A young packaging-line integrator has sold its first end-of-line systems to food and building-material plants. It needs an automatic pallet stretch wrapper of its own. Operators there still walk round each pallet with a hand roll; this is slow and hurts backs, and loads slide off their pallets on the road. The loads are loose stacks of bags and cartons that lean at a light push, so they need steadying from above. The film must bind goods and pallet together, and nobody should touch it except to change a roll.

The first machines must be running at customers this year, then 60 a year. A steel fabrication shop will build them. Its lathes take nothing over 600 mm across, and there is no money for moulds or casting patterns.

The machine stands indoors in cardboard dust, in a roller-conveyor line that brings its own fence, light curtains and control cabinet. No raised part may come down if its suspension breaks or the power fails.

| Need | Target or limit |
|---|---|
| Pallet | 1,200 × 1,000 mm, long side along the line |
| Load | 1,500 kg; 850 to 1,200 mm high with pallet |
| Output | 45 pallets an hour |
| Hold on top of the load | at least 250 N |
| Film roll | 500 mm wide, 76 mm core, 250 mm across, 17 kg |
| Film stretch before it reaches the load | at least 150% |
| Film below the pallet's underside | at least 100 mm |
| Line | roller tops 490 ± 5 mm above the floor, 12 m/min |
| Space, also during a roll change | 3,200 × 3,200 mm, 4,000 mm high |
| Supply | 400 V three-phase, 7.8 kW of motors; air at 6 bar |
| Mass | at most 2,500 kg |
| Works cost without cabinet | €45,000 |

## Design

**What the brief asks of the machine**

1. Output leaves 80 s a pallet. Changing pallets takes about 12 s at line speed. The film climbs about 250 mm a turn, so a 1,200 mm load needs some 12 turns, down and up, with the extra ones at top and bottom.
2. A pallet corner lies √(600² + 500²) = 781 mm from the centre. Whatever circles the load must stay outside that.

**Who turns: the load or the film**

3. A turntable is cheapest, but 12 turns in the 40 s or so left for wrapping means 18 rpm. That puts 0.78 × 1.88² = 2.8 m/s², over a quarter of g, on the corner of a stack that leans at a light push. It loses.
4. A film arm turning about an overhead pivot leaves the load still, but its pivot sits where the top press must come down.
5. A ring leaves the middle open. I run it at 40 rpm, so 12 turns take 18 s. The carriage comes in to 831 mm radius, at the rim of its large gear, 50 mm clear of the corner.

**A two-metre ring that no lathe here can take**

6. A bought slewing ring this size works against the cost aim. Instead a 6 mm steel flat is bent to a hoop of 955 mm radius, and laser-cut quadrants are welded on as flanges. The lower flange is 10 mm thick, with ribs where box and carriage hang.
7. The tracks stay as welded, so the wheels must forgive run-out. Eight stations each hold three bought rollers with polyurethane tyres: one carries, one holds down and one guides the web. Eccentric studs set them from outside the ring.
8. A flat belt round the web drives the ring, so it needs no teeth. Ring, box and carriage come to about 250 kg at 0.95 m, or 226 kg m². Reaching 4.24 rad/s in 3 s takes 320 N m, plus roughly 100 for film and rolling. The 2.2 kW motor gives 14.6 × 3.7 × 9.55 × 0.93 = 480 N m.
9. Full torque asks for 500 N of difference between the strands. At 650 N of pretension they pull 900 and 400 N, a ratio of 2.3. Two idlers wrap the belt about 200° round the pulley, which holds 2.8 at a friction of 0.3.
10. Four ballast plates balance the carriage with half a roll. A full or empty roll leaves 8.5 kg × 18 m/s² = 153 N for the guide rollers.

**Raising the ring level**

11. Four separate hoist motors would need synchronising. One shaft with two reels winds four steel-cord belts at the same rate: two drop to the front corners, two run over idlers to the rear. The reels sit between plates on the posts, so the belts' downward pull goes into the posts and not into the middle of a beam.
12. The lifted parts weigh an estimated 634 kg with a full roll: 6,220 N. The drive gives 14.6 × 54 × 0.95 = 749 N m, or 6,700 N on full reels of 111 mm radius.
13. That margin decides the frame. Slotted aluminium, 80 × 160 mm, weighs about 10 kg/m, against 14.6 for 4 mm steel tube. Over 7.2 m, steel would use up about 300 of the 480 N. The slots also take every bracket without drilling.
14. Each corner has a sprung locking bolt facing a slotted rack. A slack belt, a stop or lost power releases all four. Each is rated at 10 kN, more than the whole frame weighs.

**Getting film under the pallet**

15. The carriage reaches 51 mm below the film's edge and must pass over the conveyor. With the pallet on its rollers, the lowest 74 mm would stay bare. So five bars rise 200 mm between the rollers, to 685 mm. The film's edge goes down to 566 mm.
16. Separate hydraulic cylinders would drift apart under an off-centre load. Four screw jacks on one 1.5 kW motor cannot. They lift 2π × 60 N m × 0.29 / 6 mm = 18 kN, against 15.3 kN for load and lift frame. Plates under the jacks take this straight to the floor.

**Stretching, holding and cutting the film**

17. Two motors would allow any stretch but cost a second drive. One 0.75 kW motor drives the fast roller, and gears of 28 and 82 teeth turn the slow one: 82/28 = 2.93, or 193%. Changing the stretch means changing gears.
18. Film leaves at 1,400 × 30/48 × π × 0.08 m = 220 m/min; a passing corner draws 0.781 × 4.24 × 60 = 199. A sprung dancer evens out the draw and sets the motor's speed.
19. The ring turns endlessly, so conductor rails feed it and a radio link carries signals.
20. Two air-driven arms hang behind the load. One offers an anvil; the other clamps the film on it and cuts with a hot wire. A capacitor limits each pulse to ½ × 0.12 F × 24² = 35 J. An air knife lays the tail on the load. A power failure vents the cylinders, so each has an end lock that holds its arm when raised: the heavier one takes 14 N m / 72 mm = 194 N of the lock's 500.

**Steadying the top**

21. A driven press could crush cartons. Four stages of scissors only keep the plate level, and weight does the pressing: about 22 kg of plate and half of 30 kg of links, some 360 N. A winch lifts it on two straps, side by side on one drum. Each is rated at 2,000 N, over five times the press's 360, so one alone holds it if the other breaks. The winch's full pull, 1,850 × 57 / 48 = 2,200 N with the press down, needs both.

**Portal**

22. Posts and top beams are 160 mm square tube with 4 mm walls. Walls of 8 mm would add about 400 kg, most of what lies between the 2,000 kg budget and the limit. A 4 mm wall is too thin to tap, so it takes rivet nuts.

**Making, at 60 a year**

- Posts, beams, conveyor stand: steel tube, sawn and drilled; the stand is welded.
- Gussets, carriers, stations, arms, box: laser-cut plate, folded or welded where the shape asks for it. Arm hubs are reamed after welding, which would distort a finished bore.
- Shafts and journals: turned steel, with keyways milled where they pass on torque.
- Guide wheels, belt idlers, core cones: turned acetal, which needs no mould.
- Frame beams: standard extrusion, sawn.
- Bought: motors, jacks, bearings, track rollers, belts, chains, cylinders, locking bolts, sensors, energy chain.

**Assembly and service**

1. Anchor the feet, drop in the posts, shim them and bolt on the low ties, racks and stops.
2. Set conveyor and pallet lift.
3. Build the lifting frame with ring, carriage and clamp aside, and lower it between the open posts.
4. Close the top with the beams; fit hoist, belts and press.
5. Hang the energy chain; run cables and hoses.

For a new roll, the spindle unlatches and tilts 35° outward, and the roll slides off its free end. From the machine's far side to the roll's rim that takes 1,427 + 1,010 + 1,061 × sin 35° + 125 × cos 35° = 3,148 mm, and the roll clears ring and frame by over 90 mm. At 45° it would be lifted 60 mm less, but take 3,276 mm. The ring belt is spliced in place, so the ring stays in.

**Check against the brief**

The model that follows does not yet have the changes asked for below. Those to the racks' mounts, the clamp arms, the press and the jack nuts hold up its release.

| Target | Verdict |
|---|---|
| Pallet | Met on centre: 50 mm clear at the corners. Overhanging goods use this up, and so do pallets off centre: their stray on the line has to be measured |
| 1,500 kg | Met: 18 kN against 15.3 |
| Height 850 to 1,200 mm | Met: the press reaches down to 750; a 1,200 load enters 168 mm below the carriage |
| 45 an hour | To be tested: about 57 s a cycle by calculation |
| Hold 250 N | To be tested: about 360 N less pivot friction |
| Film roll | Met: cones for a 76 mm core; jaw 540 mm long; a 250 mm roll clears the slow roller by 8 mm |
| Stretch 150% | Met: 193% |
| 100 mm below pallet | Not shown: 119 mm at the film's full width, but stretching narrows it. This has to be measured before release; if the lower edge loses over 19 mm, the pallet lift must rise further |
| Line | Met: 492 mm, 12 m/min |
| Space | Met: 2,640 × 2,827 mm, and 3,148 mm while a roll slides off; 3,584 mm high |
| Supply | Met: motors total 7.77 kW; air tools run at 6 bar |
| Mass 2,500 kg | To be weighed: budget 2,000 kg, but the parts add up to nearer 2,280 |
| No falling parts | Missed for a clamp arm in mid-swing or with a broken rod, for the press if its drum, shaft, gear or lug breaks and, as its racks are mounted now, for the lifting frame, whose drop test is still to come; not shown for the pallet lift; see below |
| €45,000 | Not costed: shop hours and bought parts have yet to be priced. The welded ring, single film motor and weight-driven press serve it |
| This year, then 60 a year | Not shown: no moulds to wait for, but delivery times must still be asked for |
| Cardboard dust | Not shown: the control box's six open slots let it in to the inverter. They need filters, and the cooling then has to be worked out |
| Film untouched | To be tested: the jaw keeps the film's end for the next load |

Weak spots:

- The hoist has only 7% in hand, on an estimated mass and without guide friction. The lifted parts must be weighed and their drag measured before release, and anything added to the frame must be weighed first.
- The rack's slots are 110 mm apart, so the frame can fall that far, or further if a bolt skips a slot, before it is caught. The bolts' rating covers the weight, not yet that blow; a drop test must settle it. Even shared by all four bolts, the stop takes 6,220 N × 110 mm / (40,000 − 6,220) N = 20 mm of give, and steel on steel has next to none. Before that test the racks need mounts on the posts that yield at least so far, and further for a skipped slot. The racks end 119 mm above the lower stops, which leaves room for this; with one more slot, which no bolt can reach, they would land there after 9 mm.
- At the bottom of its travel the carriage passes 12 mm above the conveyor's chain guard, and an overrun that squeezes the lower buffers eats into that. How far they give under the frame has to be worked out.
- Nothing reports a broken press strap, so both are looked at with every new roll. They share one drum, shaft and gear, which have no second hold but carry only 360 N of a rated 1,200. They also share the plate's one welded lug, of 8 mm steel. If any of these breaks, the press falls, so it still needs a catch of its own on the portal.
- If a jack nut strips, a centred load puts 15.3 / 2 = 7.7 kN on each nut of one diagonal, within their 10 kN. Off centre it may be more, so the jacks need safety nuts, which aren't in the model yet.
- The clamp arms' end locks hold only at the top. An arm that a power failure catches in mid-swing still sinks, and so does one whose piston rod breaks. The arms still need a lock of their own that holds them at any angle; its place and its drive have to be worked out.
- How quietly the ring runs depends on the welder.

design.py (build123d, millimetres) builds the pieces and their assembly, and ends with product, the parts list, where each made piece names the folder of its shop programs. Its other words: bodies: what moves as one, the first standing still; joins: how the copies of a body hold; joints: a tree, each at 0 in the pose drawn; stops: copies that meet at the end of a range; loops: pins that close a linkage; couples: gears, screws, belts and cables; springs: their two ends; cables: drawn only; order: each copy with the way it comes from, and how far; show: about six seconds of the product at work; stands: false if it is held, hung or bolted down; mounted: what a wall, door or bench holds; carries: the load of its use; yearly: how many are made in a year; spec: the ratings, loads, sizes and flows of such a product; drives: what moves each axis; tools: tool points with their payload. Part 1 of 7:

FILE: design.py
"""Rotary-ring pallet stretch wrapper: portal, belt hoist, ring with film carriage, top press, clamp and cutter, roller conveyor, pallet lift."""

import math
from contextlib import contextmanager
from functools import cache

from build123d import *


def polar(radius, angle):
    return radius * math.cos(math.radians(angle)), radius * math.sin(math.radians(angle))


def grid(xs, ys):
    return [(x, y) for x in xs for y in ys]


def pair(size):
    return -size, size


STEEL, S355, C45, DC01 = "mild steel S235", "structural steel S355", "steel C45", "steel DC01"
ALU, ALU_PROFILE, ACETAL, STAINLESS = "aluminium 6061-T6", "aluminium 6063-T6", "acetal (POM)", "stainless steel 304"
GREY, ORANGE, DARK, PALE, SILVER, ROLLER_GREY = "#565b63 paint", "#e8852d paint", "#2e3134 paint", "#c9cbc6 paint", "#8d9290 paint", "#a9aca6 paint"
ZINC, BLACKENED, BLACK_PLASTIC, BLACK_RUBBER = "zinc steel", "blackened steel", "#232527 plastic", "black rubber"
CLEAR = {3: 3.4, 4: 4.5, 5: 5.5, 6: 6.6, 8: 9, 10: 11, 12: 13.5, 16: 17.5}  # ISO 273 medium
COARSE = {3: 0.5, 4: 0.7, 5: 0.8, 6: 1, 8: 1.25, 10: 1.5, 12: 1.75, 16: 2}
KEYS = {14: (5, 5, 3), 20: (6, 6, 3.5), 25: (8, 7, 4), 30: (8, 7, 4), 40: (12, 8, 5)}  # DIN 6885: width, height, depth in the shaft
BALL_BEARINGS = {6201: (12, 32, 10), 6004: (20, 42, 12)}
TIGHT, TIGHT_IN_PLASTIC = 0.05, 0.08  # interference of pressed bushes, and of bearings in acetal
SEAT_TIGHT, JOURNAL_TIGHT = 0.015, 0.01  # of ball bearings: N7 seats, m5 journals
EDGE_BREAK = 0.3  # laser-cut metal is brushed so far on both sides before it is folded and coated; its edges are drawn square
RIVET_NUTS, RIVET_NECK = {5: (7, 12), 6: (9, 13), 8: (11, 15), 10: (13, 18)}, 6  # body and length as set; the thread starts behind the neck
RIVET_SINK = 0.5  # their heads lie flush in countersinks, so that a bolted plate bears on the tube
X, Y, Z = Vector(1, 0, 0), Vector(0, 1, 0), Vector(0, 0, 1)
BOTH = (-1, 1)
CUT = Mode.SUBTRACT

# Portal. Corner sizes count outward from the machine's centre; u runs inward from a post's centre.
POST, POST_WALL, BEAM_WALL, POST_X, POST_Y = 160, 4, 4, 1120, 1200
FACE = POST / 2
POST_END, TOP = 110, 3285
BEAM_Z = TOP - FACE
PLATE, BOLT_OFF = 10, 50
BASE, BASE_T, ANCHOR_OFF, FOOT_T, FOOT_SHIM = 400, 10, 165, 8, 2
FOOT_TOP, FOOT_RIB_OFF, FOOT_BOLT_Z, TONGUE_BOLT_Z = 455, 76, 425, (135, 280, 425)
TIE, TIE_WALL, TIE_Z, TIE_BOLT = 100, 2.5, 285, 72
TIE_BOLT_Z = (TIE_Z - TIE_BOLT, TIE_Z + TIE_BOLT)
LONG_TIE, SIDE_TIE = POST_X - FACE - FOOT_T - PLATE, POST_Y - FACE - PLATE  # half lengths
GUSSET_DROP, GUSSET_REACH, KNEE_DROP, KNEE_REACH = 415, 410, 335, 300
CHEEK_POST_BOLTS, BEAM_ROWS = grid(pair(BOLT_OFF), (-373, -230)), (-30, -130)
GUSSET_POST_BOLTS, GUSSET_BEAM_BOLTS, CHEEK_BEAM_BOLTS = CHEEK_POST_BOLTS + grid(pair(BOLT_OFF), [-80]), grid((115, 380), BEAM_ROWS), grid((180, 380), BEAM_ROWS)
GUSSET_EYE, EYE_D, LEAD_HOLE = (160, -205), 30, 25
MAIN_BEAM, SIDE_BEAM = POST_X - FACE - PLATE - 1, POST_Y - FACE - 50  # half lengths; the lift belts drop between post and side beam
KNEE_T, KNEE_W, KNEE_BOLT, KNEE_TOE = 6, 50, 310, 45
CROSS_X, STUB_Y, END_BOLTS = -490, 590, grid(pair(100), pair(45))
MEMBER, MEMBER_WALL, MEMBER_Y, MEMBER_PAD, MEMBER_BOLT = 80, 3, 330, 8, 55
MEMBER_Z = TOP + MEMBER_PAD + MEMBER / 2
RACK_OFF, RACK_W, RACK_T, RACK_Z, RACK_PITCH, RACK_SLOTS = -49, 42, 10, 1350, 110, 13
RACK_BOLT_Z = [RACK_Z + 30 + k * RACK_PITCH for k in (0, 5, 9, RACK_SLOTS)]
STOP_OFF, STOP_Z, STOP_T, STOP_BEND, STOP_REACH, STOP_BOLT_Z = -35, 1250, 8, 1.875, 38, (1090, 1185)  # lower end stop
PAD_Z, PAD_BOLTS, SPARE_HOLE_Z = 935, grid(pair(45), pair(66)), 770
BUFFER, BUFFER_D = 15, 30
FENCE_BOLTS = {-1: grid(pair(42), (1690, 1815)), 1: grid([55], (1370, 1540, 1690, 1770))}  # on the front posts, for guarding

# Hoist: one shaft, two reels, four flat belts.
HOIST_DOWN, HOIST_UP = 1345, 65
SHAFT, SHAFT_Z, SHAFT_END = 40, 3430, 1265
GEARBOX_X, GEARBOX_BOLTS, GEARBOX_FOOT, BED_T = -435, grid(pair(125), (-100, 125)), 17, 15
COUPLING, COUPLING_GAP, COUPLING_X, COUPLING_SCREW = 190, 10, (-695, -175, 765), 60
TUBE_X = (COUPLING_X[1] + COUPLING_X[2]) / 2
CROSS_TUBE, CROSS_TUBE_BORE, CROSS_TUBE_HALF, SPIGOT = 65, 45, 235, 40
JOURNAL = COUPLING_X[2] - COUPLING_GAP / 2 - TUBE_X - CROSS_TUBE_HALF
BRACKET_X, BRACKET_BOLTS, BRACKET_HALF = (TUBE_X - 300, TUBE_X + 300), grid(pair(66), pair(50)), 69
LEFT_SHAFT, RIGHT_SHAFT = SHAFT_END + COUPLING_X[0] - COUPLING_GAP / 2, SHAFT_END - COUPLING_X[2] - COUPLING_GAP / 2
END_KEY, REEL_KEY, REEL_KEY_X = 70, 110, 1070
REEL_D, REEL_WALL, REEL_DISC_D, REEL_DISC_T, REEL_LANE, REEL_HUB, REEL_HUB_X = 200, 5, 236, 4, 45, 70, (1060, 1192)
REEL_GAP, ANCHOR_R = 8, 92  # each belt's end loop lies round a bolted sleeve in a gap of the rim
LIFT_BELT_T, LIFT_BELT_W = 3, 30  # polyurethane with steel cords
BELT_X = {-1: 1112, 1: 1112 + REEL_LANE + REEL_DISC_T}  # to the front and to the rear corners
BELT_DROP = (REEL_D + LIFT_BELT_T) / 2
IDLER_D, IDLER_Z = 100, TOP + 120
IDLER_U = BELT_DROP + (IDLER_D + LIFT_BELT_T) / 2
BIG_FLANGE = dict(bore=SHAFT, bolt=71.75, screw=12, ear=14, foot=14, boss=102, high=38.5, ring=52, long=54, grub=8)  # FYTB 40 TF
SMALL_FLANGE = dict(bore=20, bolt=35.5, screw=8, ear=9.5, foot=8, boss=52, high=16, ring=30, long=26, grub=5)  # KFL004

# Lifting frame: 80 x 160 profile with 8 mm slots on a 40 mm grid.
FRAME_OFF, FRAME_Z, FRAME_HALF, PROFILE_W, PROFILE_H = 1100, 2700, 900, 80, 160
FRAME_OUT, FRAME_IN, FRAME_TOP, FRAME_BOTTOM = FRAME_OFF + PROFILE_W / 2, FRAME_OFF - PROFILE_W / 2, FRAME_Z + PROFILE_H / 2, FRAME_Z - PROFILE_H / 2
SLOT_ROWS, SLOT_LINES = [FRAME_Z + z for z in (-60, -20, 20, 60)], [FRAME_OFF + y for y in pair(20)]
SLOT_MOUTH, SLOT_LIP, SLOT_WIDE, SLOT_DEEP = 8.2, 4.3, 18, 12.5
CARRIER_START, CARRIER_TOP, CARRIER_FACE = 740, FRAME_TOP + 1 + PLATE, FRAME_OUT + PLATE  # the beams lie on the lower plate, with 1 of play above
CARRIER_BOLTS = grid((770, 870), (SLOT_ROWS[0], SLOT_ROWS[3]))
WHEEL, WHEEL_W, WHEEL_GAP, WHEEL_PLAY, WHEEL_BEARING, SPACER = 70, 24, 5, 0.2, 6201, 12
WHEEL_SLOT = (18.5, 12.5, 6.25)  # each wheel can be set 3 either way
GUIDE_Z, GUIDE_X, GUIDE_Y = [FRAME_Z + z for z in pair(42)], POST_X - FACE - WHEEL / 2 - WHEEL_PLAY, POST_Y - FACE - WHEEL / 2 - WHEEL_PLAY
SOCKET, UPPER_BUFFER = 110, (1000, 1135)
LOCK_X, LOCK_NOSE, LOCK_Z, LOCK_BOLT_Y = POST_X + RACK_OFF, 1099, 2749, (1015, 1080)  # locking bolts
LOCK_W, LOCK_LONG, LOCK_D, LOCK_STROKE = 50, 99, 18, 16
APRON_Y = 1055
# Ring: a channel that opens outward, with the belt on its web and the carrying wheels between its flanges.
RING_R, RING_T, RING_OUT, RING_IN, RING_Z, RING_WEB = 955, 6, 1008, 880, 2500, 100
CHANNEL = WHEEL + 3  # at each station one wheel carries the upper flange, and the other holds the lower one down
RING_BELT_Z, RING_BELT_T, RING_BELT_W = RING_Z + 35, 4, 32
RING_PARKED, BOSS, BOSS_D, LOWER_FLANGE_T, ECCENTRIC = -6, 40, 28, 10, 2
HUNG_Z = RING_Z - LOWER_FLANGE_T - BOSS
RING_RIB_AT = (75, 110.5, 253, 287)  # over the bosses that carry box and carriage
STATION_AT, STATION_R, STATION_SPREAD, STATION_WING, STATION_T = 22.5, 1015, 6, 138, 8
STATION_TOP, STATION_BOLTS = FRAME_BOTTOM - STATION_T, [(310, SLOT_LINES[1]), (410, SLOT_LINES[0]), (510, SLOT_LINES[1])]
RAIL_R, RAIL_T, RAIL_Z, RAIL_TAB_R, RAIL_TAB_T, RAIL_OUT = 854, 3, 2514, 836, 8, 872  # conductor rails
RAIL_BOLT_Z, RAIL_BOLT_AT, RAIL_FEED_R, FEED_STATION, HOME_SENSOR_R = 2555, [90 * k + 45 for k in range(4)], 878, (2, 1), 915
RAIL_BOLT_HOLE = 7  # ISO 273 coarse for M6
COLLECTOR_AT, COLLECTOR_BOLTS, RING_LEADS = 270, grid([925], pair(45)), grid(pair(100), [916])
MOTOR_AT, RING_PULLEY, RING_MOTOR_SHAFT, MOTOR_FOOT, MOTOR_FOOT_HALF = (775, 1280), 200, 30, 120, 82
PINCH, PINCH_D, PINCH_W = [polar(1080, 51), polar(1080, 38)], 125, 44  # belt idlers
DRIVE_FLOOR, DRIVE_TOP, DRIVE_X, DRIVE_T = 2462, 2700, (505, 950), 12
DRIVE_BOLTS, MOTOR_BOLTS = [(545, SLOT_ROWS[0]), (545, SLOT_ROWS[1]), (690, SLOT_ROWS[1])], grid([MOTOR_AT[1] + y for y in pair(60)], (2360, 2470))
TENSION_Y, TENSION_Z, TENSION_LUG, TENSION_T, TENSION_SCREW = 1168, 2410, (30, 40), 12, 70  # jacking screw for the belt
PINCH_POST = RING_BELT_Z - PINCH_W / 2 - DRIVE_FLOOR - DRIVE_T

# Control box on the ring: x along the ring, y outward from its centre.
BOX_BACK, BOX_FRONT, BOX_HALF, BOX_CHAMFER, BOX_BOTTOM, BOX_T, COVER_T = 838, 1020, 300, 58, 1885, 4, 1.5
BOX_SIDE, BOX_INSIDE = BOX_HALF + BOX_CHAMFER, BOX_BACK + BOX_T
BOX_WING, BOX_WING_Z, BOX_SLOT_Z = 590, 2307, (1975, 2153, 2331)
BOX_BOSS_X, BOX_BOSS_Y = 268, (868, 955)
BOX_BOSSES = grid(pair(BOX_BOSS_X), BOX_BOSS_Y)
BOX_RIB_X, BOX_EARTH_AT = 290, (-200, 2400)
COVER_BOLT_X, COVER_BOLT_DROP = (-240, -200, 200, 240), 27
BALLAST, BALLAST_T, BALLAST_PLATES, BALLAST_AT = (420, 170), 15, 4, (-70, 1990)
BALLAST_BOLTS = [(BALLAST_AT[0] + x, BALLAST_AT[1]) for x in pair(170)]
INVERTER_AT, SUPPLY_AT, RADIO_AT, FILM_BOARD_AT = (-200, 2260), (-60, 2260), (50, 2260), (200, 2260)
RADIO_DEEP, RADIO_SOCKET, RADIO_SOCKET_OFF = 70, 10, 20
ANTENNA_AT, ANTENNA_D, ANTENNA_HIGH, ANTENNA_STUD, ANTENNA_HOLE = (200, 2380), 46, 15, 12, 13  # on the box's back, outside the 835 radius
# Film carriage for 500 mm film on a 76 mm core. The film runs from the roll round the first idler, in an S round the slow and the fast roller
# (218 and 184 degrees), round the second idler and the dancer, and over the third idler to the load
CARRIAGE_T, CARRIAGE_BOTTOM = 8, 1870
CARRIAGE_FLOOR, CARRIAGE_ROOF = CARRIAGE_BOTTOM + CARRIAGE_T, HUNG_Z - CARRIAGE_T
CARRIAGE_SPACER, CARRIAGE_BOSSES, ROOF_LEAD = (-298, 865), [(-322, 937), (235, 868), (255, 957)], (211, 848)
GEAR_MODULE, PINION_TEETH, GEAR_TEETH, GEAR_W = 2, 28, 82, 14  # 193% stretch
SLOW_AT, GEAR_LINE, BEARING_DOWELS = (10, 915), 158, [(26, 11), (-26, -11)]
FAST_AT = tuple(Vector(*SLOW_AT) + polar(GEAR_MODULE * (PINION_TEETH + GEAR_TEETH) / 2, GEAR_LINE))[:2]
GEAR_TURN = {"fast roller": -Vector(*polar(1, GEAR_LINE)), "slow roller": -Vector(*polar(1, GEAR_LINE + 180 / GEAR_TEETH))}
STRETCH_D, STRETCH_TUBE, STRETCH_WALL, STRETCH_LONG, STRETCH_PLUG, STRETCH_JOURNAL = 80, 70, 3, 504, 16, 20
STRETCH_Z = (CARRIAGE_FLOOR + CARRIAGE_ROOF) / 2
GEAR_Z, FILM_BELT_Z, FILM_BELT_W, FILM_PULLEYS = HUNG_Z + 2, HUNG_Z + 28, 15, (30, 48)  # HTD 5M
PINION_HUB, PINION_ENDS, GEAR_HUB, GEAR_LONG = 29, (CARRIAGE_ROOF - 2 - GEAR_Z, FILM_BELT_Z - FILM_BELT_W / 2 - 2.5 - GEAR_Z), 45, 34
UPPER_KEYWAY = [z - STRETCH_Z - STRETCH_LONG / 2 for z in (HUNG_Z + 38, GEAR_Z - 3)]
FILM_MOTOR_AT, FILM_MOTOR_BOLTS, FILM_MOTOR_SHAFT = (-415, 829), grid(pair(42), pair(42)), 14
FILM_IDLERS, FILM_IDLER_D, FILM_IDLER_LONG = [(-20, 1005), (-130, 890), (-245, 865)], 45, 520
DANCER_AT, DANCER_ARM, DANCER_SWING, DANCER_TAIL, TAIL_AT = (-170, 1015), 90, 40, 45, 70  # as drawn it points along -X
DANCER_W, DANCER_T, DANCER_OFF, DANCER_SHAFT, DANCER_BUSH, SENSOR_BOLT = 24, 6, 6, 16, 22, 22
DANCER_END_PLAY = 1.2  # between the flanges of its two bushes
REST_LEVER, STOP_LEVER, STOP_PIN = 75, 40, 10  # two buffers catch its arms when the film breaks, and a pin at its tail ends the swing
DANCER_REST = Vector(*DANCER_AT) + (-REST_LEVER, (DANCER_W + BUFFER_D) / 2)
DANCER_STOP = Vector(*DANCER_AT) + Vector(STOP_LEVER, (DANCER_W + STOP_PIN) / 2).rotate(Axis.Z, TAIL_AT + DANCER_SWING)
DANCER_SPRING, ANCHOR_D, SPRING_OFF = dict(wire=1.8, outer=14, active_coils=32, free_length=80, fitted_length=96, ends="hooks"), 8, 9
TAIL_PIN = Vector(*DANCER_AT) + polar(DANCER_TAIL, TAIL_AT)
SPRING_PIN = TAIL_PIN + X * (DANCER_SPRING["fitted_length"] + ANCHOR_D)
SPINDLE_AT, SPINDLE, CORE, FILM_W, SPINDLE_TILT, HINGE_Z = (155, 1010), 25, 76, 500, 35, 11  # heights count from the floor
HINGE_T, HINGE_NOSE, HINGE_BOLTS = 12, 34, (-36, -18)
HINGE_X = SPINDLE / 2 + 0.5 + HINGE_T / 2
DISC_Z, DISC_T, CONE_FLANGE, CONE_HIGH, WASHER_T, COLLAR, UPPER_CONE_Z, UPPER_CONE_HIGH = 23, 5, 5, 72, 2, (40, 16), 470, 50
FILM_Z = CARRIAGE_FLOOR + DISC_Z + DISC_T + CONE_FLANGE  # the film's lower edge
BRAKE_SPRING = dict(wire=3, outer=38, active_coils=4, free_length=50, fitted_length=30, ends="closed")
LATCH_AT, LATCH_STROKE, LATCH_BOLTS = (SPINDLE_AT[0] + 16, SPINDLE_AT[1] + SPINDLE / 2 + 5.5), 22, [(10, -14), (68, 14)]
UPRIGHT_AT, UPRIGHT_W, UPRIGHT_T, UPRIGHT_FOOT = (148, 838), 105, 5, 50
UPRIGHT_BOLTS = [(UPRIGHT_AT[0] + u, UPRIGHT_AT[1] + 32) for u in pair(30)]
PILLAR, PILLARS = (45, 40), [(-300, 820), (-70, 1090)]
DOOR_AT, DOOR_W, DOOR_T, DOOR_OPEN, INTERLOCK_BOLT = (-168, 856), 232, 2, 145, 35
DOOR_FACE, PANE_T, PANE_BOLTS = -14, 2, grid((74, 148), (STRETCH_Z - 250, STRETCH_Z, STRETCH_Z + 250))
TARGET_X, TARGET, TARGET_T = 214, (20, 2 * INTERLOCK_BOLT + 16), 14  # on the door, 2 from the interlock's end face
TARGET_BOLTS = grid([TARGET_X], [STRETCH_Z + z for z in pair(INTERLOCK_BOLT)])

# Film clamp and cutter: two arms on one pin, inside the ring behind the load. The clamp arm comes down and the ring lays the film on its anvil;
# the cutter arm comes down outside the film, and its jaw presses the film on the anvil and pushes a hot wire through it on the load's side,
# where an air knife blows the cut end onto the load. The jaw keeps the roll's end until the next load has had its first turn.
BOOM_T, BOOM_BOLTS, BOOM_Y, BOOM_X = 8, grid(pair(180), SLOT_LINES), 700, (-250, 330)
ARM_AT, ARM_PIN, ARM_T, ARM_LONG, ARM_HUB, ARM_HUB_LONG, ARM_BUSH = (-170, 2580), 25, 5, 590, 45, 68, 30
ARM_SWING, ARM_CRANK, CRANK_Z, CRANK_T, CUTTER_POSE, CLAMP_POSE = 90, 90, 11, 8, 35, 5
AIR_AT, AIR_EYE, AIR_PIN, AIR_BARREL, AIR_ROD = (240, 2715), 14, 10, 38, 12  # ISO 6432 style, bore 32, stroke 125
ARM_HUB_Y, BLADE_Z = {"cutter": BOOM_Y - 0.5, "clamp": BOOM_Y - 1 - ARM_HUB_LONG}, {"cutter": 3.5, "clamp": 60}  # Z runs along each hub, toward the load
CUTTER_FACE, RIB_W, RIB_H = ARM_HUB_Y["cutter"] - BLADE_Z["cutter"] - ARM_T, 15, 25
JAW_OPEN, JAW_BAR, JAW_RUBBER, YOKE_T, YOKE_BOLT = 14, 20, 8, 7, 42  # jaw
JAW_Z, JAW_LONG, WIRE_HALF = FILM_Z + FILM_W / 2 - ARM_AT[1], FILM_W + 40, FILM_W / 2 + 10  # jaw and wire pass both edges of the film
ROCKER, ROCKER_T, ROCKER_LONG, ROCKER_GAP, ROCKER_PIN, ROCKER_PLAY = 25, 5, 100, 0.6, 8, 0.2  # the jaw rocks about its middle, and so bears evenly
PIVOT_LONG, PIVOT_SEAT = 20, 14  # the shoulder of an ISO 7379 8 x 20, and the spot face under its head
SEAT_DEEP = JAW_BAR + 2 * ROCKER_PLAY - PIVOT_LONG
GRIPPER_W, GRIPPER_H, GRIPPER_BOLTS = 52, 64, [(-20, -22), (20, 22)]
JAW_BACK = CUTTER_FACE - (ARM_HUB_Y["clamp"] - BLADE_Z["clamp"] + RIB_H + JAW_RUBBER) - JAW_OPEN - JAW_BAR
GRIPPER_LONG = JAW_BACK - ROCKER_GAP - ROCKER_T - YOKE_T
WIRE_X, WIRE_REACH, WIRE_D, WIRE_LUG_T = 28, JAW_BAR + 10, 0.3, 6
KNIFE_X, KNIFE, KNIFE_LONG, KNIFE_BOLT = 37, 20, 320, 140
VALVE_AT, VALVES, VALVE_HALF, VALVE_BOLT, HEIGHT_EYE_AT = (40, 960), (-51, -17, 17, 51), 71, 79, (300, 2650)
PULSE_AT, PULSE_HALF, PULSE_BOLT = (40, 1050), 60, 68
BOOM_TAPS = [(x + u, y) for (x, y), bolt in ((VALVE_AT, VALVE_BOLT), (PULSE_AT, PULSE_BOLT)) for u in pair(bolt)]

# Top press: four stages of scissors keep the plate level; a strap winch raises it.
LINK, LINK_W, LINK_T, LINK_PLAY, LINK_PIN, STAGES, FOLDED, PRESS_TRAVEL = 520, 44, 8, 0.5, 12, 4, 10, 1400
SPAN, RISE = polar(LINK, FOLDED)
OPEN_SPAN = math.sqrt(LINK ** 2 - (RISE + PRESS_TRAVEL / STAGES) ** 2)
SCISSOR_Z, SCISSOR_X = 3268, -SPAN / 2
TOP_RAIL_Y, TOP_RAIL_BOLTS = MEMBER_Y - MEMBER / 2 - LINK_T / 2, (-240, 0, 240)
OUTER_Y, INNER_Y, LOW_RAIL_Y = (TOP_RAIL_Y - k * (LINK_T + LINK_PLAY) for k in (1, 2, 3))
LOW_PIVOT_Z, LINK_TIE = SCISSOR_Z - STAGES * RISE, 25
TRAY, TRAY_T, TRAY_RIM, PAD_T = 800, 3, 32, 20  # plate and pad
TRAY_Z = LOW_PIVOT_Z - 52
DECK_Z, DECK_T, DECK_BOLT = MEMBER_Z + MEMBER / 2, 8, 290
WINCH_D, STRAP_T, WINCH_HIGH, WORM_Y, WINCH_END, WINCH_SHAFT = 90, 2, 62, -290, 75, 20
WINCH_FLANGE, STRAP_SCREW = 120, 11  # six turns of each strap, its end under a screw of its own
WINCH_X, WINCH_Z, WORM_BOLTS = (WINCH_D + STRAP_T) / 2, DECK_Z + DECK_T + WINCH_HIGH, grid(pair(51), pair(34))

# Roller conveyor, with ISO 10B-1 chain from roller to roller.
CHAIN_PITCH, CHAIN_ROLLER, CHAIN_PLATE, SPROCKET_TEETH, TOOTH_W = 15.875, 10.16, 14.7, 15, 9.1
ROLLERS, ROLLER_PITCH, ROLLER_D, ROLLER_BORE, ROLLER_Z = 18, 8.5 * CHAIN_PITCH, 76.1, 71.5, 454
ROLLER_X = [(k - (ROLLERS - 1) / 2) * ROLLER_PITCH for k in range(ROLLERS)]
SPROCKET_R = CHAIN_PITCH / 2 / math.sin(math.pi / SPROCKET_TEETH)
SPROCKET_TIP, SPROCKET_HUB, TOOTH_SEAT, TOOTH_FLARE = 83, 58, 5.25, 25  # the hub clears the chain's plates by 1.8
RAIL_Y, RAIL_FLANGE, RAIL_LOW, RAIL_HIGH, REAR_RAIL_HIGH, RAIL_HALF, SIDE_RAIL_T = 596, 44, 405, 501, 486, 1225, 4
HEAD_Y, HEAD_LONG, HEAD_ROWS, CAP_LONG, CAP_SPIGOT, AXLE, ROLLER_BEARING = 592, 54, (12, 36), 4, 20, 20, 6004
STAND_W, STAND_Y, STAND_HIGH, STAND_HALF, LEG, LEG_X, LEG_PAD = 50, RAIL_Y + 29, 70, 1000, 80, (-900, -590, 590, 900), 8
STAND_TOP_Z, STRETCHER_Z, CROSS_TIE_Z, RAIL_BOLT_X, GUARD_BOLT_X = RAIL_LOW - STAND_HIGH / 2, 225, 75, (-945, -338, 338, 945), (-1080, -405, 405, 1080)
GUARD_SLOT = 7  # takes up the scatter between the guard's screws, under their heads
DRIVEN_ROLLER, CONVEYOR_SHAFT, CONVEYOR_MOTOR_Z, MOTOR_DECK_Y = 2, 25, 218, (-540, -300)  # drive
CONVEYOR_MOTOR_X, MOTOR_DECK_Z = (ROLLER_X[DRIVEN_ROLLER] + ROLLER_X[DRIVEN_ROLLER + 1]) / 2, CROSS_TIE_Z + STAND_W / 2
MOTOR_DECK_T, CONVEYOR_MOTOR_FOOT, DECK_EARTH_AT = 12, 15, (-665, -335)
PALLET_EYE, PALLET_EYE_BOLT_Z = ((ROLLER_X[3] + ROLLER_X[4]) / 2, 470, 428), (447, 463)  # looks up between two rollers for the pallet's tail
CONVEYOR_MOTOR_BOLTS = grid(pair(70), (-490, -360))
# Pallet lift: a screw jack near each corner, all four on one motor, so that a load off centre cannot tilt it.
LIFT_TRAVEL, LIFT_Y, LIFT_LOW, LIFT_HIGH, LIFT_HALF, LIFT_MITRE, LIFT_CROSS, LIFT_TUBE = 200, 440, 142, 212, 545, 35, 333, 50
NUT_PLATE_T, NUT_Z = 15, LIFT_HIGH - 23
BAR_X, BAR_TOP, BAR_HALF, BAR_W, BAR_H, LIFT_POST = [k * ROLLER_PITCH for k in (-3, -2, 0, 2, 3)], 485, 495, 45, 50, 40
COLUMN, COLUMN_X, BUSH_D, BUSH_LONG, BUSH_BOLT, BUSH_PLAY = 30, LEG_X[2], 40, 25, 29, 1
COLUMN_FOOT, COLUMN_TOP, JACK_BED_T = LIFT_LOW - PLATE - MOTOR_DECK_Z, LIFT_LOW - PLATE + BUSH_LONG + LIFT_TRAVEL - MOTOR_DECK_Z, 10
JACK_X, JACK_Y, JACK_Z, JACK_AXIS, JACK_BOLTS = BAR_X[-1], 340, CROSS_TIE_Z - STAND_W / 2 + JACK_BED_T, 42, grid(pair(42), pair(42))  # jacks
JACK_BASE, JACK_BASE_T, JACK_CASE, JACK_HIGH = 110, 10, (60, 96), 72
JACK_SCREW, JACK_LEAD, JACK_TOP, NUT_BOLTS = 30, 6, 425, grid([0], pair(36))

# Wiring.
JUNCTION_X, JUNCTION_Z, JUNCTION, JUNCTION_DEEP, JUNCTION_WALL, LID_T = (-140, 176), FRAME_Z - 10, (312, 168), 92, 3, 12
JUNCTION_BOLTS, LID_BOLTS, GLAND_Z, GLAND_OFF = [(-125, -50), (125, 30)], grid((-144, 0, 144), pair(72)), (-45, 0, 45), 60
GLAND_X = pair(45)
JUNCTION_EARTH, POST_EARTH_Z = (-125, 30), 1090
BOARD, BOARD_T, BOARD_HOLES, BOARD_OFF = (120, 70), 1.6, grid(pair(55), pair(30)), 10
BOARD_R, BOARD_SUPPLY, BOARD_OUTPUTS, BOARD_PORTS = 3, (-42, -12), (-42, 12), grid([42], (21, 7, -7, -21))
LINK_PITCH, CHAIN_HALF_W, CHAIN_HALF_H, CHAIN_Y, CHAIN_X, CHAIN_TOP = 83, 37.5, 40, -1336, 785, 2714
CHAIN_HEADINGS = [-90] * 14 + [-67, -33, 0, 33, 67] + [90] * 6
CHAIN_BEND, CHAIN_SLACK, CHAIN_SEAT, CHAIN_END_BOLTS = 35, 2, CHAIN_HALF_H + 4, grid([LINK_PITCH / 2], pair(15))
CHAIN_FIXED_X = CHAIN_X + sum(polar(LINK_PITCH, h)[0] for h in CHAIN_HEADINGS)
CHAIN_FIXED_Z = CHAIN_TOP + sum(polar(LINK_PITCH, h)[1] for h in CHAIN_HEADINGS) - LINK_PITCH / 2
HANGER_T, HANGER_X, HANGER_BOLTS = 5, 655, grid([695], [-y for y in SLOT_LINES])
TROUGH_T, TROUGH_Z, TROUGH_BOLT_X, TROUGH_BOLT_Z = 3, (830, 2045), 1143, (850, 885, 1985, 2020)
TRAY_X, TRAY_BOLT_Z, TRAY_SPAN, TRAY_OFF = 1176, (2230, 2730), (2080, 3190), 17
DUCT_Y, DUCT_BOLT_Z, DUCT_SPAN, DUCT = -1248, (1200, 1950, 2700), (1055, 2860), (45, 40)
PHOTOCELL_Z, PHOTOCELL_BOLT, INLET_Z, INLET_H, INLET_BOLT, STRIP_H = 1450, 58, 1330, 260, 142, 30
LEAD_X = (POST_X - GUSSET_EYE[0], -100)  # where cables enter and leave the front beam
AIR_INLET_Y, AIR_INLET_Z, AIR_INLET_BOLT, DUMP_VALVE, DUMP_COIL = -1145, 1640, 80, (-51, -21), 45


# ---------------------------------------------------------------- sketches and features

def outline(*corners):
    """A flat face through corners (x, y); a third number rounds that corner."""
    points, runs = [Vector(c[0], c[1]) for c in corners], []
    for k, here in enumerate(points):
        back, on = (points[k - 1] - here).normalized(), (points[(k + 1) % len(points)] - here).normalized()
        r, half = corners[k][2] if len(corners[k]) > 2 else 0, math.radians(back.get_angle(on)) / 2
        leg = r / math.tan(half)
        runs.append((here + back * leg, here + (back + on).normalized() * (r / math.sin(half) - r), here + on * leg) if r else (here,))
    edges = []
    for run, after in zip(runs, runs[1:] + runs[:1]):
        if len(run) == 3:
            edges.append(Edge.make_three_point_arc(*run))
        if (after[0] - run[-1]).length > 1e-6:
            edges.append(Edge.make_line(run[-1], after[0]))
    return Face(Wire(edges))


def oblong(x0, x1, y0, y1, r=0):
    return outline((x0, y0, r), (x1, y0, r), (x1, y1, r), (x0, y1, r))


def centred(w, h, r=0, at=(0, 0)):
    return oblong(at[0] - w / 2, at[0] + w / 2, at[1] - h / 2, at[1] + h / 2, r)


def disc(d, at=(0, 0)):
    return Face(Wire.make_circle(d / 2, Plane(origin=(*at, 0))))


def hexagon(flats):
    return outline(*(polar(flats / math.sqrt(3), 60 * k) for k in range(6)))


def wrap(wheels):
    """The face inside a line that runs round wheels (x, y, radius); a negative radius is passed on its other side."""
    spans = []
    for (x0, y0, r0), (x1, y1, r1) in zip(wheels, wheels[1:] + wheels[:1]):
        heading = math.atan2(y1 - y0, x1 - x0) - math.asin((r1 - r0) / math.hypot(x1 - x0, y1 - y0))
        side = Vector(math.sin(heading), -math.cos(heading))
        spans.append((heading, Vector(x0, y0) + side * r0, Vector(x1, y1) + side * r1))
    edges = []
    for (heading, start, end), (_, following, _) in zip(spans, spans[1:] + spans[:1]):
        edges += [Edge.make_line(start, end), Edge.make_tangent_arc(end, Vector(math.cos(heading), math.sin(heading)), following)]
    return Face(Wire(edges))


def band(wheels, t):
    """A belt of thickness t that lies on wheels."""
    outer, inner = wrap([(x, y, r + t * (r > 0)) for x, y, r in wheels]), wrap([(x, y, r - t * (r < 0)) for x, y, r in wheels])
    return Face(outer.outer_wire(), [inner.outer_wire()])


def sector(r0, r1, angle):
    inner, outer = ([polar(r, a) for a in (0, angle / 2, angle)] for r in (r0, r1))
    return Face(Wire([Edge.make_line(inner[0], outer[0]), Edge.make_three_point_arc(*outer), Edge.make_line(outer[2], inner[2]), Edge.make_three_point_arc(*inner[::-1])]))


def folded(t, *points, bend=1.25):
    """The section of a sheet t thick whose middle runs through points; the inside radius is bend x t."""
    points, sides = [Vector(*p) for p in points], ([], [])
    for k, here in enumerate(points):
        before, after = (points[max(k, 1)] - points[max(k, 1) - 1]).normalized(), (points[min(k + 1, len(points) - 1)] - points[min(k + 1, len(points) - 1) - 1]).normalized()
        middle, turn = (before + after).normalized(), before.cross(after).Z
        for side, sign in zip(sides, (1, -1)):
            p = here + Vector(-middle.Y, middle.X) * (sign * t / 2 / middle.dot(before))
            side.append((p.X, p.Y, 0 if abs(turn) < 1e-9 else bend * t if turn * sign > 0 else (bend + 1) * t))
    return outline(*sides[0], *sides[1][::-1])


def prism(faces, start, end, plane=Plane.XY, mode=Mode.ADD):
    """Extrudes sketches on a plane, from start to end along its normal."""
    extrude([plane.offset(start).location * f for f in (faces if isinstance(faces, list) else [faces])], amount=end - start, dir=plane.z_dir, mode=mode)


def slab(face, t):
    prism(face, -t / 2, t / 2)


def windows(*faces):
    prism(list(faces), -100, 100, mode=CUT)


def block(x0, x1, y0, y1, z0, z1, r=0, mode=Mode.ADD):
    prism(oblong(x0, x1, y0, y1, r), z0, z1, mode=mode)


def rods(d, points, way, length, mode=Mode.ADD):
    add([Solid.make_cylinder(d / 2, length, Plane(origin=Vector(*p), z_dir=way)) for p in points], mode=mode)


def holes(d, points, way=None, depth=0):
    """Holes through a flat plate at (x, y), or from points (x, y, z) along a way."""
    if way is None:
        points, way, depth = [(x, y, -100) for x, y in points], Z, 200
    rods(d, points, way, depth, CUT)


def turned(*profile, at=Plane.XY, mode=Mode.ADD):
    """Revolves a profile of (diameter, z) about the plane's Z."""
    revolve(at.location * Plane.XZ.location * outline(*((d / 2, z) for d, z in profile)), Axis(at.origin, at.z_dir), mode=mode)


def box_tube(w, h, wall, z0, z1):
    prism(Face(centred(w, h, 2 * wall).outer_wire(), [centred(w - 2 * wall, h - 2 * wall, wall).outer_wire()]), z0, z1)


def sleeve(d, bore, z0, z1):
    turned((bore, z0), (d, z0), (d, z1), (bore, z1))


def hub_keyway(d, z0, z1):
    """DIN 6885 keyway in a bore, toward +X."""
    w, h, deep = KEYS[d]
    block(0, d / 2 + h - deep + 0.2, -w / 2, w / 2, z0, z1, mode=CUT)


def shaft_keyway(d, end, inner):
    """DIN 6885 keyway toward +X, open at the shaft's end."""
    w, _, deep = KEYS[d]
    out = end + math.copysign(w, end - inner)
    prism(oblong(-w / 2, w / 2, min(out, inner), max(out, inner), w / 2), d / 2 - deep, d, Plane.YZ, CUT)


def threads(d, points, way, depth, male=False, pitch=None):
    return [{"male": male, "d": d, "pitch": pitch or COARSE[d], "from": list(p), "to": list(Vector(*p) + way * depth)} for p in points]


def tap(listed):
    for t in listed:
        way = Vector(*t["to"]) - Vector(*t["from"])
        rods(t["d"], [t["from"]], way, way.length, Mode.ADD if t["male"] else CUT)


# ---------------------------------------------------------------- the list of pieces

PIECES = {}


def listed(name, entry):
    def register(function):
        PIECES[name] = entry
        return cache(function)
    return register


def made(name, material, finish, **more):
    return listed(name, {"folder": name.lower().replace(" ", "_").replace("-", "_"), "material": material, "finish": finish, **more})


def bought(name, catalogue, finish, material="steel", **more):
    return listed(name, {"bought": catalogue, "finish": finish, "material": material, **more})


# ---------------------------------------------------------------- standard parts

SCREWS = {"Cap screw": "ISO4762", "Button screw": "ISO7380", "Hex bolt": "ISO4017", "Set screw": "ISO4026"}
CAP_HEAD = {3: (5.5, 2.5), 4: (7, 3), 5: (8.5, 4), 6: (10, 5), 8: (13, 6), 10: (16, 8), 12: (18, 10)}  # head, key
BUTTON_HEAD = {4: (7.6, 2.5), 5: (9.5, 3), 6: (10.5, 4), 8: (14, 5), 10: (17.5, 6), 12: (21, 8)}
HEX_HEAD = {8: (13, 5.3), 10: (16, 6.4), 12: (18, 7.5)}  # flats, height
NUTS, NUT_HIGH = {"Nut": "ISO4032", "Lock nut": "ISO7040"}, {8: (6.8, 9.2), 10: (8.4, 11.4), 12: (10.8, 14.4)}  # over the hexagon, over the insert


@cache
def make_screw(kind, d, length):
    with BuildPart() as p:
        rods(d, [(0, 0, 0)], -Z, length)
        if kind == "Cap screw":
            rods(CAP_HEAD[d][0], [(0, 0, 0)], Z, d)
            prism(hexagon(CAP_HEAD[d][1]), 0.45 * d, d, mode=CUT)
        elif kind == "Button screw":
            head, key = BUTTON_HEAD[d]
            turned((0, 0), (head, 0), (head, 0.1 * d), (0.8 * head, 0.38 * d), (1.25 * key, 0.55 * d), (0, 0.55 * d))
            prism(hexagon(key), 0.22 * d, d, mode=CUT)
        elif kind == "Hex bolt":
            prism(hexagon(HEX_HEAD[d][0]), 0, HEX_HEAD[d][1])
        else:
            prism(hexagon(d / 2), -0.4 * d, 0, mode=CUT)
    return p.part


@cache
def make_nut(kind, d):
    with BuildPart() as p:
        prism(hexagon(HEX_HEAD[d][0]), 0, NUT_HIGH[d][0])
        if kind == "Lock nut":
            prism(disc(HEX_HEAD[d][0] - 1), *NUT_HIGH[d])
        holes(d, [(0, 0)])
    return p.part


def rivet_thread(d):
    return threads(d, [(0, 0, -RIVET_NECK)], -Z, RIVET_NUTS[d][1] - RIVET_NECK)


@cache
def make_rivet_nut(d):  # the bulge that is upset behind the wall is left off
    body, long = RIVET_NUTS[d]
    with BuildPart() as p:
        turned((d + 0.5, 0), (body + 2 * RIVET_SINK, 0), (body, -RIVET_SINK), (body, -RIVET_NECK), (d + 0.5, -RIVET_NECK))
        rods(body, [(0, 0, -RIVET_NECK)], -Z, long - RIVET_NECK)
        tap(rivet_thread(d))
    return p.part


LUG_T, LUG_LONG, LUG_WIRE = 1, 25, 3.2


@bought("Earth lug", "ring terminal M8 with serrated lock washer, for an earth wire", "nickel", "copper")
def make_earth_lug():
    with BuildPart() as p:
        prism(wrap([(0, 0, 8), (15, 0, 3.5)]), 0, LUG_T)
        rods(6, [(12, 0, LUG_WIRE)], X, LUG_LONG - 12)
        holes(8.4, [(0, 0)])
    return p.part


@cache
def make_cable_bush(hole):
    with BuildPart() as p:
        turned((hole - 3, -10), (hole - 1, -10), (hole + TIGHT, -9), (hole + TIGHT, 0), (hole + 5, 0), (hole + 4, 1.5), (hole - 2, 1.5), (hole - 3, 1))
    return p.part


@cache
def make_ball_bearing(number):
    bore, d, width = BALL_BEARINGS[number]
    with BuildPart() as p:
        sleeve(d, bore, 0, width)
    return p.part


@cache
def make_key(d, length):
    """DIN 6885 B parallel key, as it lies in a shaft along Z."""
    w, h, deep = KEYS[d]
    with BuildPart() as p:
        block(d / 2 - deep, d / 2 - deep + h, -w / 2, w / 2, 0, length)
    return p.part


# ---------------------------------------------------------------- portal

def on_wall(face, points, size):
    """Places (across, along) on the wall of a tube along Z that looks toward face."""
    return [face * (size / 2) + (Y if face.X else X) * u + Z * z for u, z in points]


def wall_holes(d, face, points, size=POST):
    holes(d, on_wall(face, points, size), -face, BEAM_WALL + 1)


def nut_holes(seats, size=POST):
    """Seats are (thread, face, places): tube walls are too thin to tap, and take rivet nuts."""
    for d, face, points in seats:
        body = RIVET_NUTS[d][0]
        wall_holes(body, face, points, size)
        add([Solid.make_cone(body / 2 + RIVET_SINK, body / 2, RIVET_SINK, Plane(origin=at, z_dir=-face)) for at in on_wall(face, points, size)], mode=CUT)


def post_seats(sx, sy):
    cheeks = grid(pair(BOLT_OFF), (*TIE_BOLT_Z, FOOT_BOLT_Z)) + [(u, TOP + v) for u, v in CHEEK_POST_BOLTS]
    pads = [(u, PAD_Z + v) for u, v in PAD_BOLTS]
    seats = [(10, X, cheeks), (10, -X, cheeks), (10, Y * sy, [(u, TOP + v) for u, v in GUSSET_POST_BOLTS]), (10, -Y * sy, grid(pair(BOLT_OFF), TIE_BOLT_Z)),
             (8, -Y * sy, grid([sx * RACK_OFF], RACK_BOLT_Z) + grid([sx * STOP_OFF], STOP_BOLT_Z) + pads), (8, -X * sx, pads)]
    if (sx, sy) == (-1, -1):
        seats += [(8, -Y, FENCE_BOLTS[sx]), (5, -Y, [(0, PHOTOCELL_Z + z) for z in pair(PHOTOCELL_BOLT)])]
    if (sx, sy) == (1, -1):
        seats += [(8, -Y, FENCE_BOLTS[sx]), (6, -Y, grid([TROUGH_BOLT_X - POST_X], TROUGH_BOLT_Z) + grid([TRAY_X - POST_X], TRAY_BOLT_Z)), (6, -X, grid([DUCT_Y + POST_Y], DUCT_BOLT_Z)),
                  (6, X, [(0, INLET_Z + z) for z in pair(INLET_BOLT)]), (8, X, [(0, POST_EARTH_Z)]), (5, X, [(AIR_INLET_Y + POST_Y, AIR_INLET_Z + z) for z in pair(AIR_INLET_BOLT)])]
    return seats


def post(sx, sy):
    """A post as it stands at that corner."""
    box_tube(POST, POST, POST_WALL, POST_END, TOP)
    nut_holes(post_seats(sx, sy))
    wall_holes(CLEAR[10], Y * sy, grid(pair(BOLT_OFF), TONGUE_BOLT_Z))
    for face in (Y * sy, -X * sx):
        wall_holes(14, face, grid(pair(BOLT_OFF), [SPARE_HOLE_Z]))


@made("Front left post", STEEL, GREY)
def make_front_left_post():
    with BuildPart() as p:
        post(-1, -1)
        wall_holes(9, -Y, [(0, PHOTOCELL_Z)])  # the aisle sensor stands on the wall, not in a window
    return p.part


@made("Front right post", STEEL, GREY)
def make_front_right_post():
    with BuildPart() as p:
        post(1, -1)
        wall_holes(LEAD_HOLE, X, [(0, INLET_Z)])
    return p.part


@made("Rear left post", STEEL, GREY)
def make_rear_left_post():
    with BuildPart() as p:
        post(-1, 1)
    return p.part


@made("Rear right post", STEEL, GREY)
def make_rear_right_post():
    with BuildPart() as p:
        post(1, 1)
    return p.part


@made("Base plate", STEEL, GREY)
def make_base_plate():
    with BuildPart() as p:
        slab(centred(BASE, BASE, 15), BASE_T)
        holes(CLEAR[16], grid(pair(ANCHOR_OFF), pair(ANCHOR_OFF)))  # for M16 floor anchors
        holes(110, [(0, 0)])
    return p.part


@made("Foot cheek", STEEL, GREY)
def make_foot_cheek():
    with BuildPart() as p:
        slab(outline((-190, BASE_T), (190, BASE_T), (190, 40, 10), (FACE + 10, FOOT_TOP, 20), (-FACE - 10, FOOT_TOP, 20), (-190, 40, 10)), FOOT_T)
        holes(CLEAR[10], grid(pair(BOLT_OFF), (*TIE_BOLT_Z, FOOT_BOLT_Z)))
    return p.part


@made("Foot rib", STEEL, GREY)
def make_foot_rib():
    with BuildPart() as p:
        slab(outline((0, 0), (100, 0), (100, 20), (15, 275), (0, 275)), 8)
    return p.part


@made("Foot tongue", STEEL, GREY)
def make_foot_tongue():  # stands inside the post and takes its front bolts; the post's end rests on its shoulders
    side = [(FACE - 1, BASE_T, 0), (FACE - 1, POST_END, 0), (68, POST_END, 0), (68, FOOT_TOP, 12)]
    with BuildPart() as p:
        slab(outline(*side, *((-x, z, r) for x, z, r in side[::-1])), PLATE)
        holes(10, grid(pair(BOLT_OFF), TONGUE_BOLT_Z))
        windows(oblong(-30, 30, POST_END + 50, FOOT_TOP - 50, 20))
    return p.part


@made("Foot shim", STEEL, ZINC)
def make_foot_shim():  # the cheeks stand wider than the post, so that it drops in; a shim to suit fills the gap
    with BuildPart() as p:
        slab(oblong(-68, 68, TIE_BOLT_Z[0] - 20, FOOT_TOP - 5, 5), FOOT_SHIM)
        holes(CLEAR[10], grid(pair(BOLT_OFF), (*TIE_BOLT_Z, FOOT_BOLT_Z)))
        windows(oblong(-32, 32, TIE_BOLT_Z[0], FOOT_BOLT_Z, 5))
    return p.part


@made("Long tie", STEEL, GREY)
def make_long_tie():
    with BuildPart() as p:
        box_tube(TIE, TIE, TIE_WALL, *pair(LONG_TIE))
    return p.part


@made("Side tie", STEEL, GREY)
def make_side_tie():
    with BuildPart() as p:
        box_tube(TIE, TIE, TIE_WALL, *pair(SIDE_TIE))
    return p.part


@made("Tie plate", STEEL, GREY)
def make_tie_plate():
    with BuildPart() as p:
        slab(centred(136, 184, 8), PLATE)
        holes(CLEAR[10], grid(pair(BOLT_OFF), pair(TIE_BOLT)))
        holes(70, [(0, 0)])
    return p.part


KNEE_EDGE = [(-FACE, -GUSSET_DROP, 5), (FACE + 5, -GUSSET_DROP, 5), (FACE + 5, -KNEE_DROP, 20), (KNEE_REACH, -POST - 10, 20), (GUSSET_REACH, -POST - 10, 10), (GUSSET_REACH, 0, 5)]


@made("Gusset", STEEL, GREY)
def make_gusset():
    with BuildPart() as p:
        slab(outline(*KNEE_EDGE, (290, 0, 10), (255, 35, 10), (100, 90, 5), (85, 0, 5), (-FACE, 0, 5)), PLATE)
        holes(CLEAR[10], GUSSET_POST_BOLTS + GUSSET_BEAM_BOLTS)
        holes(EYE_D, [GUSSET_EYE])
        windows(outline((112, 15, 4), (250, 15, 3), (116, 66, 4)))
    return p.part


def cheek(crown, centre, bolt_way):
    slab(outline(*KNEE_EDGE, *crown), PLATE)
    holes(CLEAR[10], CHEEK_POST_BOLTS + CHEEK_BEAM_BOLTS)
    holes(EYE_D, [GUSSET_EYE])
    holes(SHAFT + 20, [centre])
    holes(CLEAR[12], [(centre[0] + u, centre[1] + v) for u, v in (polar(off, bolt_way) for off in pair(BIG_FLANGE["bolt"]))])


@made("Reel cheek", STEEL, GREY)
def make_reel_cheek():
    with BuildPart() as p:
        cheek([(150, 0, 20), (35, 242, 15), (-35, 242, 15), (-FACE, 90, 20)], (0, SHAFT_Z - TOP), 90)
    return p.part


@made("Idler cheek", STEEL, GREY)
def make_idler_cheek():
    with BuildPart() as p:
        cheek([(290, 0, 20), (IDLER_U + 35, 215, 15), (IDLER_U - 35, 215, 15), (10, 0, 20), (-FACE, 0, 5)], (IDLER_U, IDLER_Z - TOP), 90)
    return p.part


@made("Knee", STEEL, GREY)
def make_knee():
    """Its toe is the hoist's upper stop."""
    wall, under, toe = FACE + PLATE + KNEE_T / 2, -POST - KNEE_T / 2, CARRIER_TOP + BUFFER + HOIST_UP - TOP + KNEE_T / 2
    with BuildPart() as p:
        prism(folded(KNEE_T, (wall + KNEE_TOE, toe), (wall, toe), (wall, -KNEE_DROP), (wall + KNEE_DROP + under, under), (KNEE_BOLT + 25, under)), *pair(KNEE_W / 2), Plane.XZ)
        holes(CLEAR[10], [(wall - KNEE_T, 0, CHEEK_POST_BOLTS[0][1])], X, 2 * KNEE_T)
        holes(CLEAR[10], [(KNEE_BOLT, 0, under - KNEE_T)], Z, 2 * KNEE_T)
    return p.part

def main_seats(sy):
    """A main beam lies along Z, which is the machine's X; its own X is the machine's Y, and its Y is up."""
    return [(10, X * sy, [(FACE + v, sx * (POST_X - u)) for u, v in GUSSET_BEAM_BOLTS for sx in BOTH]), (10, -X * sy, [(v, CROSS_X + u) for u, v in END_BOLTS]),
            (10, -Y, grid([-sy * BOLT_OFF], pair(POST_X - KNEE_BOLT)))]


# Side and cross beams lie along Z, which is the machine's Y; their own Y is the machine's X, and their X is up.
CHEEK_SEATS = [(10, Y * side, [(FACE + v, sy * (POST_Y - u)) for u, v in CHEEK_BEAM_BOLTS for sy in BOTH]) for side in BOTH]
PAD_SEATS = [(10, X, [(0, y + u) for y in pair(MEMBER_Y) for u in pair(MEMBER_BOLT)])]
BEAM_SEATS = {"Front beam": main_seats(-1) + [(10, Y, [(v, x + u) for x in BRACKET_X for u, v in BRACKET_BOLTS])], "Rear beam": main_seats(1), "Cross beam": PAD_SEATS,
              "Left beam": CHEEK_SEATS + [(10, Y, [(v, y + u) for y in pair(STUB_Y) for u, v in END_BOLTS])], "Right beam": CHEEK_SEATS + PAD_SEATS}
MEMBER_SEATS = [(8, X * side, grid([0], TOP_RAIL_BOLTS)) for side in BOTH] + [(8, Y, grid([0], pair(DECK_BOLT)))]


def top_beam(name, half):
    box_tube(POST, POST, BEAM_WALL, *pair(half))
    nut_holes(BEAM_SEATS[name])


@made("Front beam", STEEL, GREY)
def make_front_beam():
    with BuildPart() as p:
        top_beam("Front beam", MAIN_BEAM)
        wall_holes(9, -X, grid(pair(47), [x + u for x in BRACKET_X for u in pair(58)] + [GEARBOX_X + u for u in (-165, 90)]))
        wall_holes(LEAD_HOLE, -Y, [(0, LEAD_X[0])])
        wall_holes(LEAD_HOLE, X, [(0, LEAD_X[1])])
    return p.part


@made("Rear beam", STEEL, GREY)
def make_rear_beam():
    with BuildPart() as p:
        top_beam("Rear beam", MAIN_BEAM)
    return p.part


@made("Left beam", STEEL, GREY)
def make_left_beam():
    with BuildPart() as p:
        top_beam("Left beam", SIDE_BEAM)
    return p.part


@made("Right beam", STEEL, GREY)
def make_right_beam():
    with BuildPart() as p:
        top_beam("Right beam", SIDE_BEAM)
    return p.part


@made("Cross beam", STEEL, GREY)
def make_cross_beam():
    with BuildPart() as p:
        top_beam("Cross beam", POST_Y - FACE - PLATE)
    return p.part


@made("Stub beam", STEEL, GREY)
def make_stub_beam():
    with BuildPart() as p:
        box_tube(POST - 20, POST - 20, 3, 0, POST_X - POST - PLATE + CROSS_X)
    return p.part


@made("Beam end plate", STEEL, GREY)
def make_beam_end_plate():
    with BuildPart() as p:
        slab(centred(240, POST, 8), PLATE)
        holes(CLEAR[10], END_BOLTS)
        holes(60, [(0, 0)])
    return p.part


@made("Press member", STEEL, GREY)
def make_press_member():
    """Along Z, which is the machine's X; drilled on both flanks so that it serves front and rear."""
    with BuildPart() as p:
        box_tube(MEMBER, MEMBER, MEMBER_WALL, CROSS_X - 70, POST_X + 70)
        nut_holes(MEMBER_SEATS, MEMBER)
    return p.part


@made("Member pad", STEEL, GREY)
def make_member_pad():
    with BuildPart() as p:
        slab(centred(110, 2 * MEMBER_BOLT + 36, 8), MEMBER_PAD)
        holes(CLEAR[10], grid([0], pair(MEMBER_BOLT)))
    return p.part


@made("Safety rack", STEEL, GREY)
def make_safety_rack():  # takes the locking bolt of the carrier that runs on its post
    with BuildPart() as p:
        slab(oblong(*pair(RACK_W / 2), RACK_Z + 15, RACK_BOLT_Z[-1] + 20, 4), RACK_T)
        windows(*(centred(22, 55, 4, (0, RACK_BOLT_Z[0] + (k + 0.5) * RACK_PITCH)) for k in range(RACK_SLOTS)))
        holes(CLEAR[8], grid([0], RACK_BOLT_Z))
    return p.part


@made("Stop bracket", S355, GREY)
def make_stop_bracket():
    with BuildPart() as p:
        t = STOP_T / 2
        prism(folded(STOP_T, (t, STOP_BOLT_Z[0] - 20), (t, STOP_Z - t), (STOP_REACH + 20, STOP_Z - t), bend=STOP_BEND), -35, 35, Plane.XZ)
        holes(CLEAR[8], [(0, 0, z) for z in STOP_BOLT_Z], X, STOP_T)
        holes(8, [(STOP_REACH, 0, STOP_Z)], -Z, STOP_T)
    return p.part


@made("Mounting pad", STEEL, GREY)
def make_mounting_pad():  # takes the light curtain brackets of a production line
    with BuildPart() as p:
        slab(centred(124, 166, 5), 6)
        holes(CLEAR[8], PAD_BOLTS)
        holes(8, grid(pair(45), pair(22)) + grid([0], (-66, -22, 22, 66)))
    return p.part


BUFFER_STUD = threads(8, [(0, 0, 0)], -Z, 10, male=True)


@bought("Buffer", "rubber buffer 30 x 15 with M8 stud", BLACK_RUBBER, "rubber", threads=BUFFER_STUD)
def make_buffer():
    with BuildPart() as p:
        turned((0, 0), (BUFFER_D, 0), (BUFFER_D, BUFFER - 1), (BUFFER_D - 2, BUFFER), (0, BUFFER))
        tap(BUFFER_STUD)
    return p.part


# ---------------------------------------------------------------- hoist

def flange_housing(bolt, screw, ear, foot, boss, high, ring, dowels=(), **_):
    with BuildPart() as p:
        prism(wrap([(bolt, 0, ear), (0, 0, boss / 2), (-bolt, 0, ear), (0, 0, boss / 2)]), 0, foot)
        turned((0, foot), (boss - 4, foot), (boss - 10, high), (0, high))
        holes(ring + 0.2, [(0, 0)])
        holes(CLEAR[screw], grid(pair(bolt), [0]))
        if dowels:
            holes(4, dowels)
    return p.part


def grub_thread(bore, high, ring, long, grub, **_):
    return threads(grub, [(ring / 2, 0, (high + long) / 2)], -X, (ring - bore) / 2 + 1)


def flange_insert(sizes):
    with BuildPart() as p:
        sleeve(sizes["ring"], sizes["bore"], 2, sizes["long"])
        tap(grub_thread(**sizes))
    return p.part


@bought("Shaft bearing", "flange ball bearing FYTB 40 TF, sealed, self-aligning", DARK, "cast iron")
def make_shaft_bearing():
    return flange_housing(**BIG_FLANGE)


@bought("Shaft bearing ring", "flange ball bearing FYTB 40 TF, sealed, self-aligning", "steel", threads=grub_thread(**BIG_FLANGE))
def make_shaft_bearing_ring():
    return flange_insert(BIG_FLANGE)


@bought("Roller bearing", "flange ball bearing KFL004, sealed, with dowel holes", ZINC)
def make_roller_bearing():
    return flange_housing(**SMALL_FLANGE, dowels=BEARING_DOWELS)


@bought("Roller bearing ring", "flange ball bearing KFL004, sealed, with dowel holes", "steel", threads=grub_thread(**SMALL_FLANGE))
def make_roller_bearing_ring():
    return flange_insert(SMALL_FLANGE)


def finned_motor(at, d, length, fins=20):
    """A fan-cooled motor along the plane's Z: flange, finned frame, brake and fan cowl."""
    turned((0, 0), (d, 0), (d, 12), (0.82 * d, 12), (0.82 * d, 0.6 * length), (d, 0.6 * length), (d, length - 15), (d - 30, length), (0, length), at=at)
    prism([Rot(0, 0, 360 * k / fins) * oblong(0.39 * d, 0.48 * d, -2, 2) for k in range(fins)], 12, 0.6 * length, at)


HOIST_DRIVE = "helical-bevel gear motor 2.2 kW 400 V, 54:1, two output shafts, 40 N m spring brake, absolute encoder, rotary limit switch"


@bought("Hoist gear motor", HOIST_DRIVE, GREY, "cast iron", grams=62000)
def make_hoist_gear_motor():
    """About its output shaft, which lies along X."""
    floor = TOP + BED_T - SHAFT_Z
    with BuildPart() as p:
        prism(oblong(-88, 150, floor + GEARBOX_FOOT, 115, 18), -110, 110, Plane.YZ)
        block(-140, 140, -115, 142, floor, floor + GEARBOX_FOOT, 10)
        for side in BOTH:
            turned((0, 110), (165, 110), (165, 124), (110, 128), (104, 145), (0, 145), at=Plane(origin=(0, 0, 0), z_dir=X * side))
        turned((0, 88), (196, 88), (190, 94), (24, 94), (22, 103), (0, 103), at=Plane(origin=(0, 0, 0), z_dir=-Y))  # inspection cover and oil plug
        prism(Face(disc(44, (-30, 132)).outer_wire(), [disc(24, (-30, 134)).outer_wire()]), -95, -85, Plane.YZ)  # lifting eye
        finned_motor(Plane(origin=(0, 150, -5), z_dir=Y), 196, 440)
        block(-55, 55, 200, 330, 70, 135, 8)  # terminal box
        holes(SHAFT + 0.2, [(-150, 0, 0)], X, 300)
        holes(60.4, [(-20.2, 0, 0)], X, 40.4)
        holes(CLEAR[12], [(x, y, floor) for x, y in GEARBOX_BOLTS], Z, GEARBOX_FOOT)
    return p.part
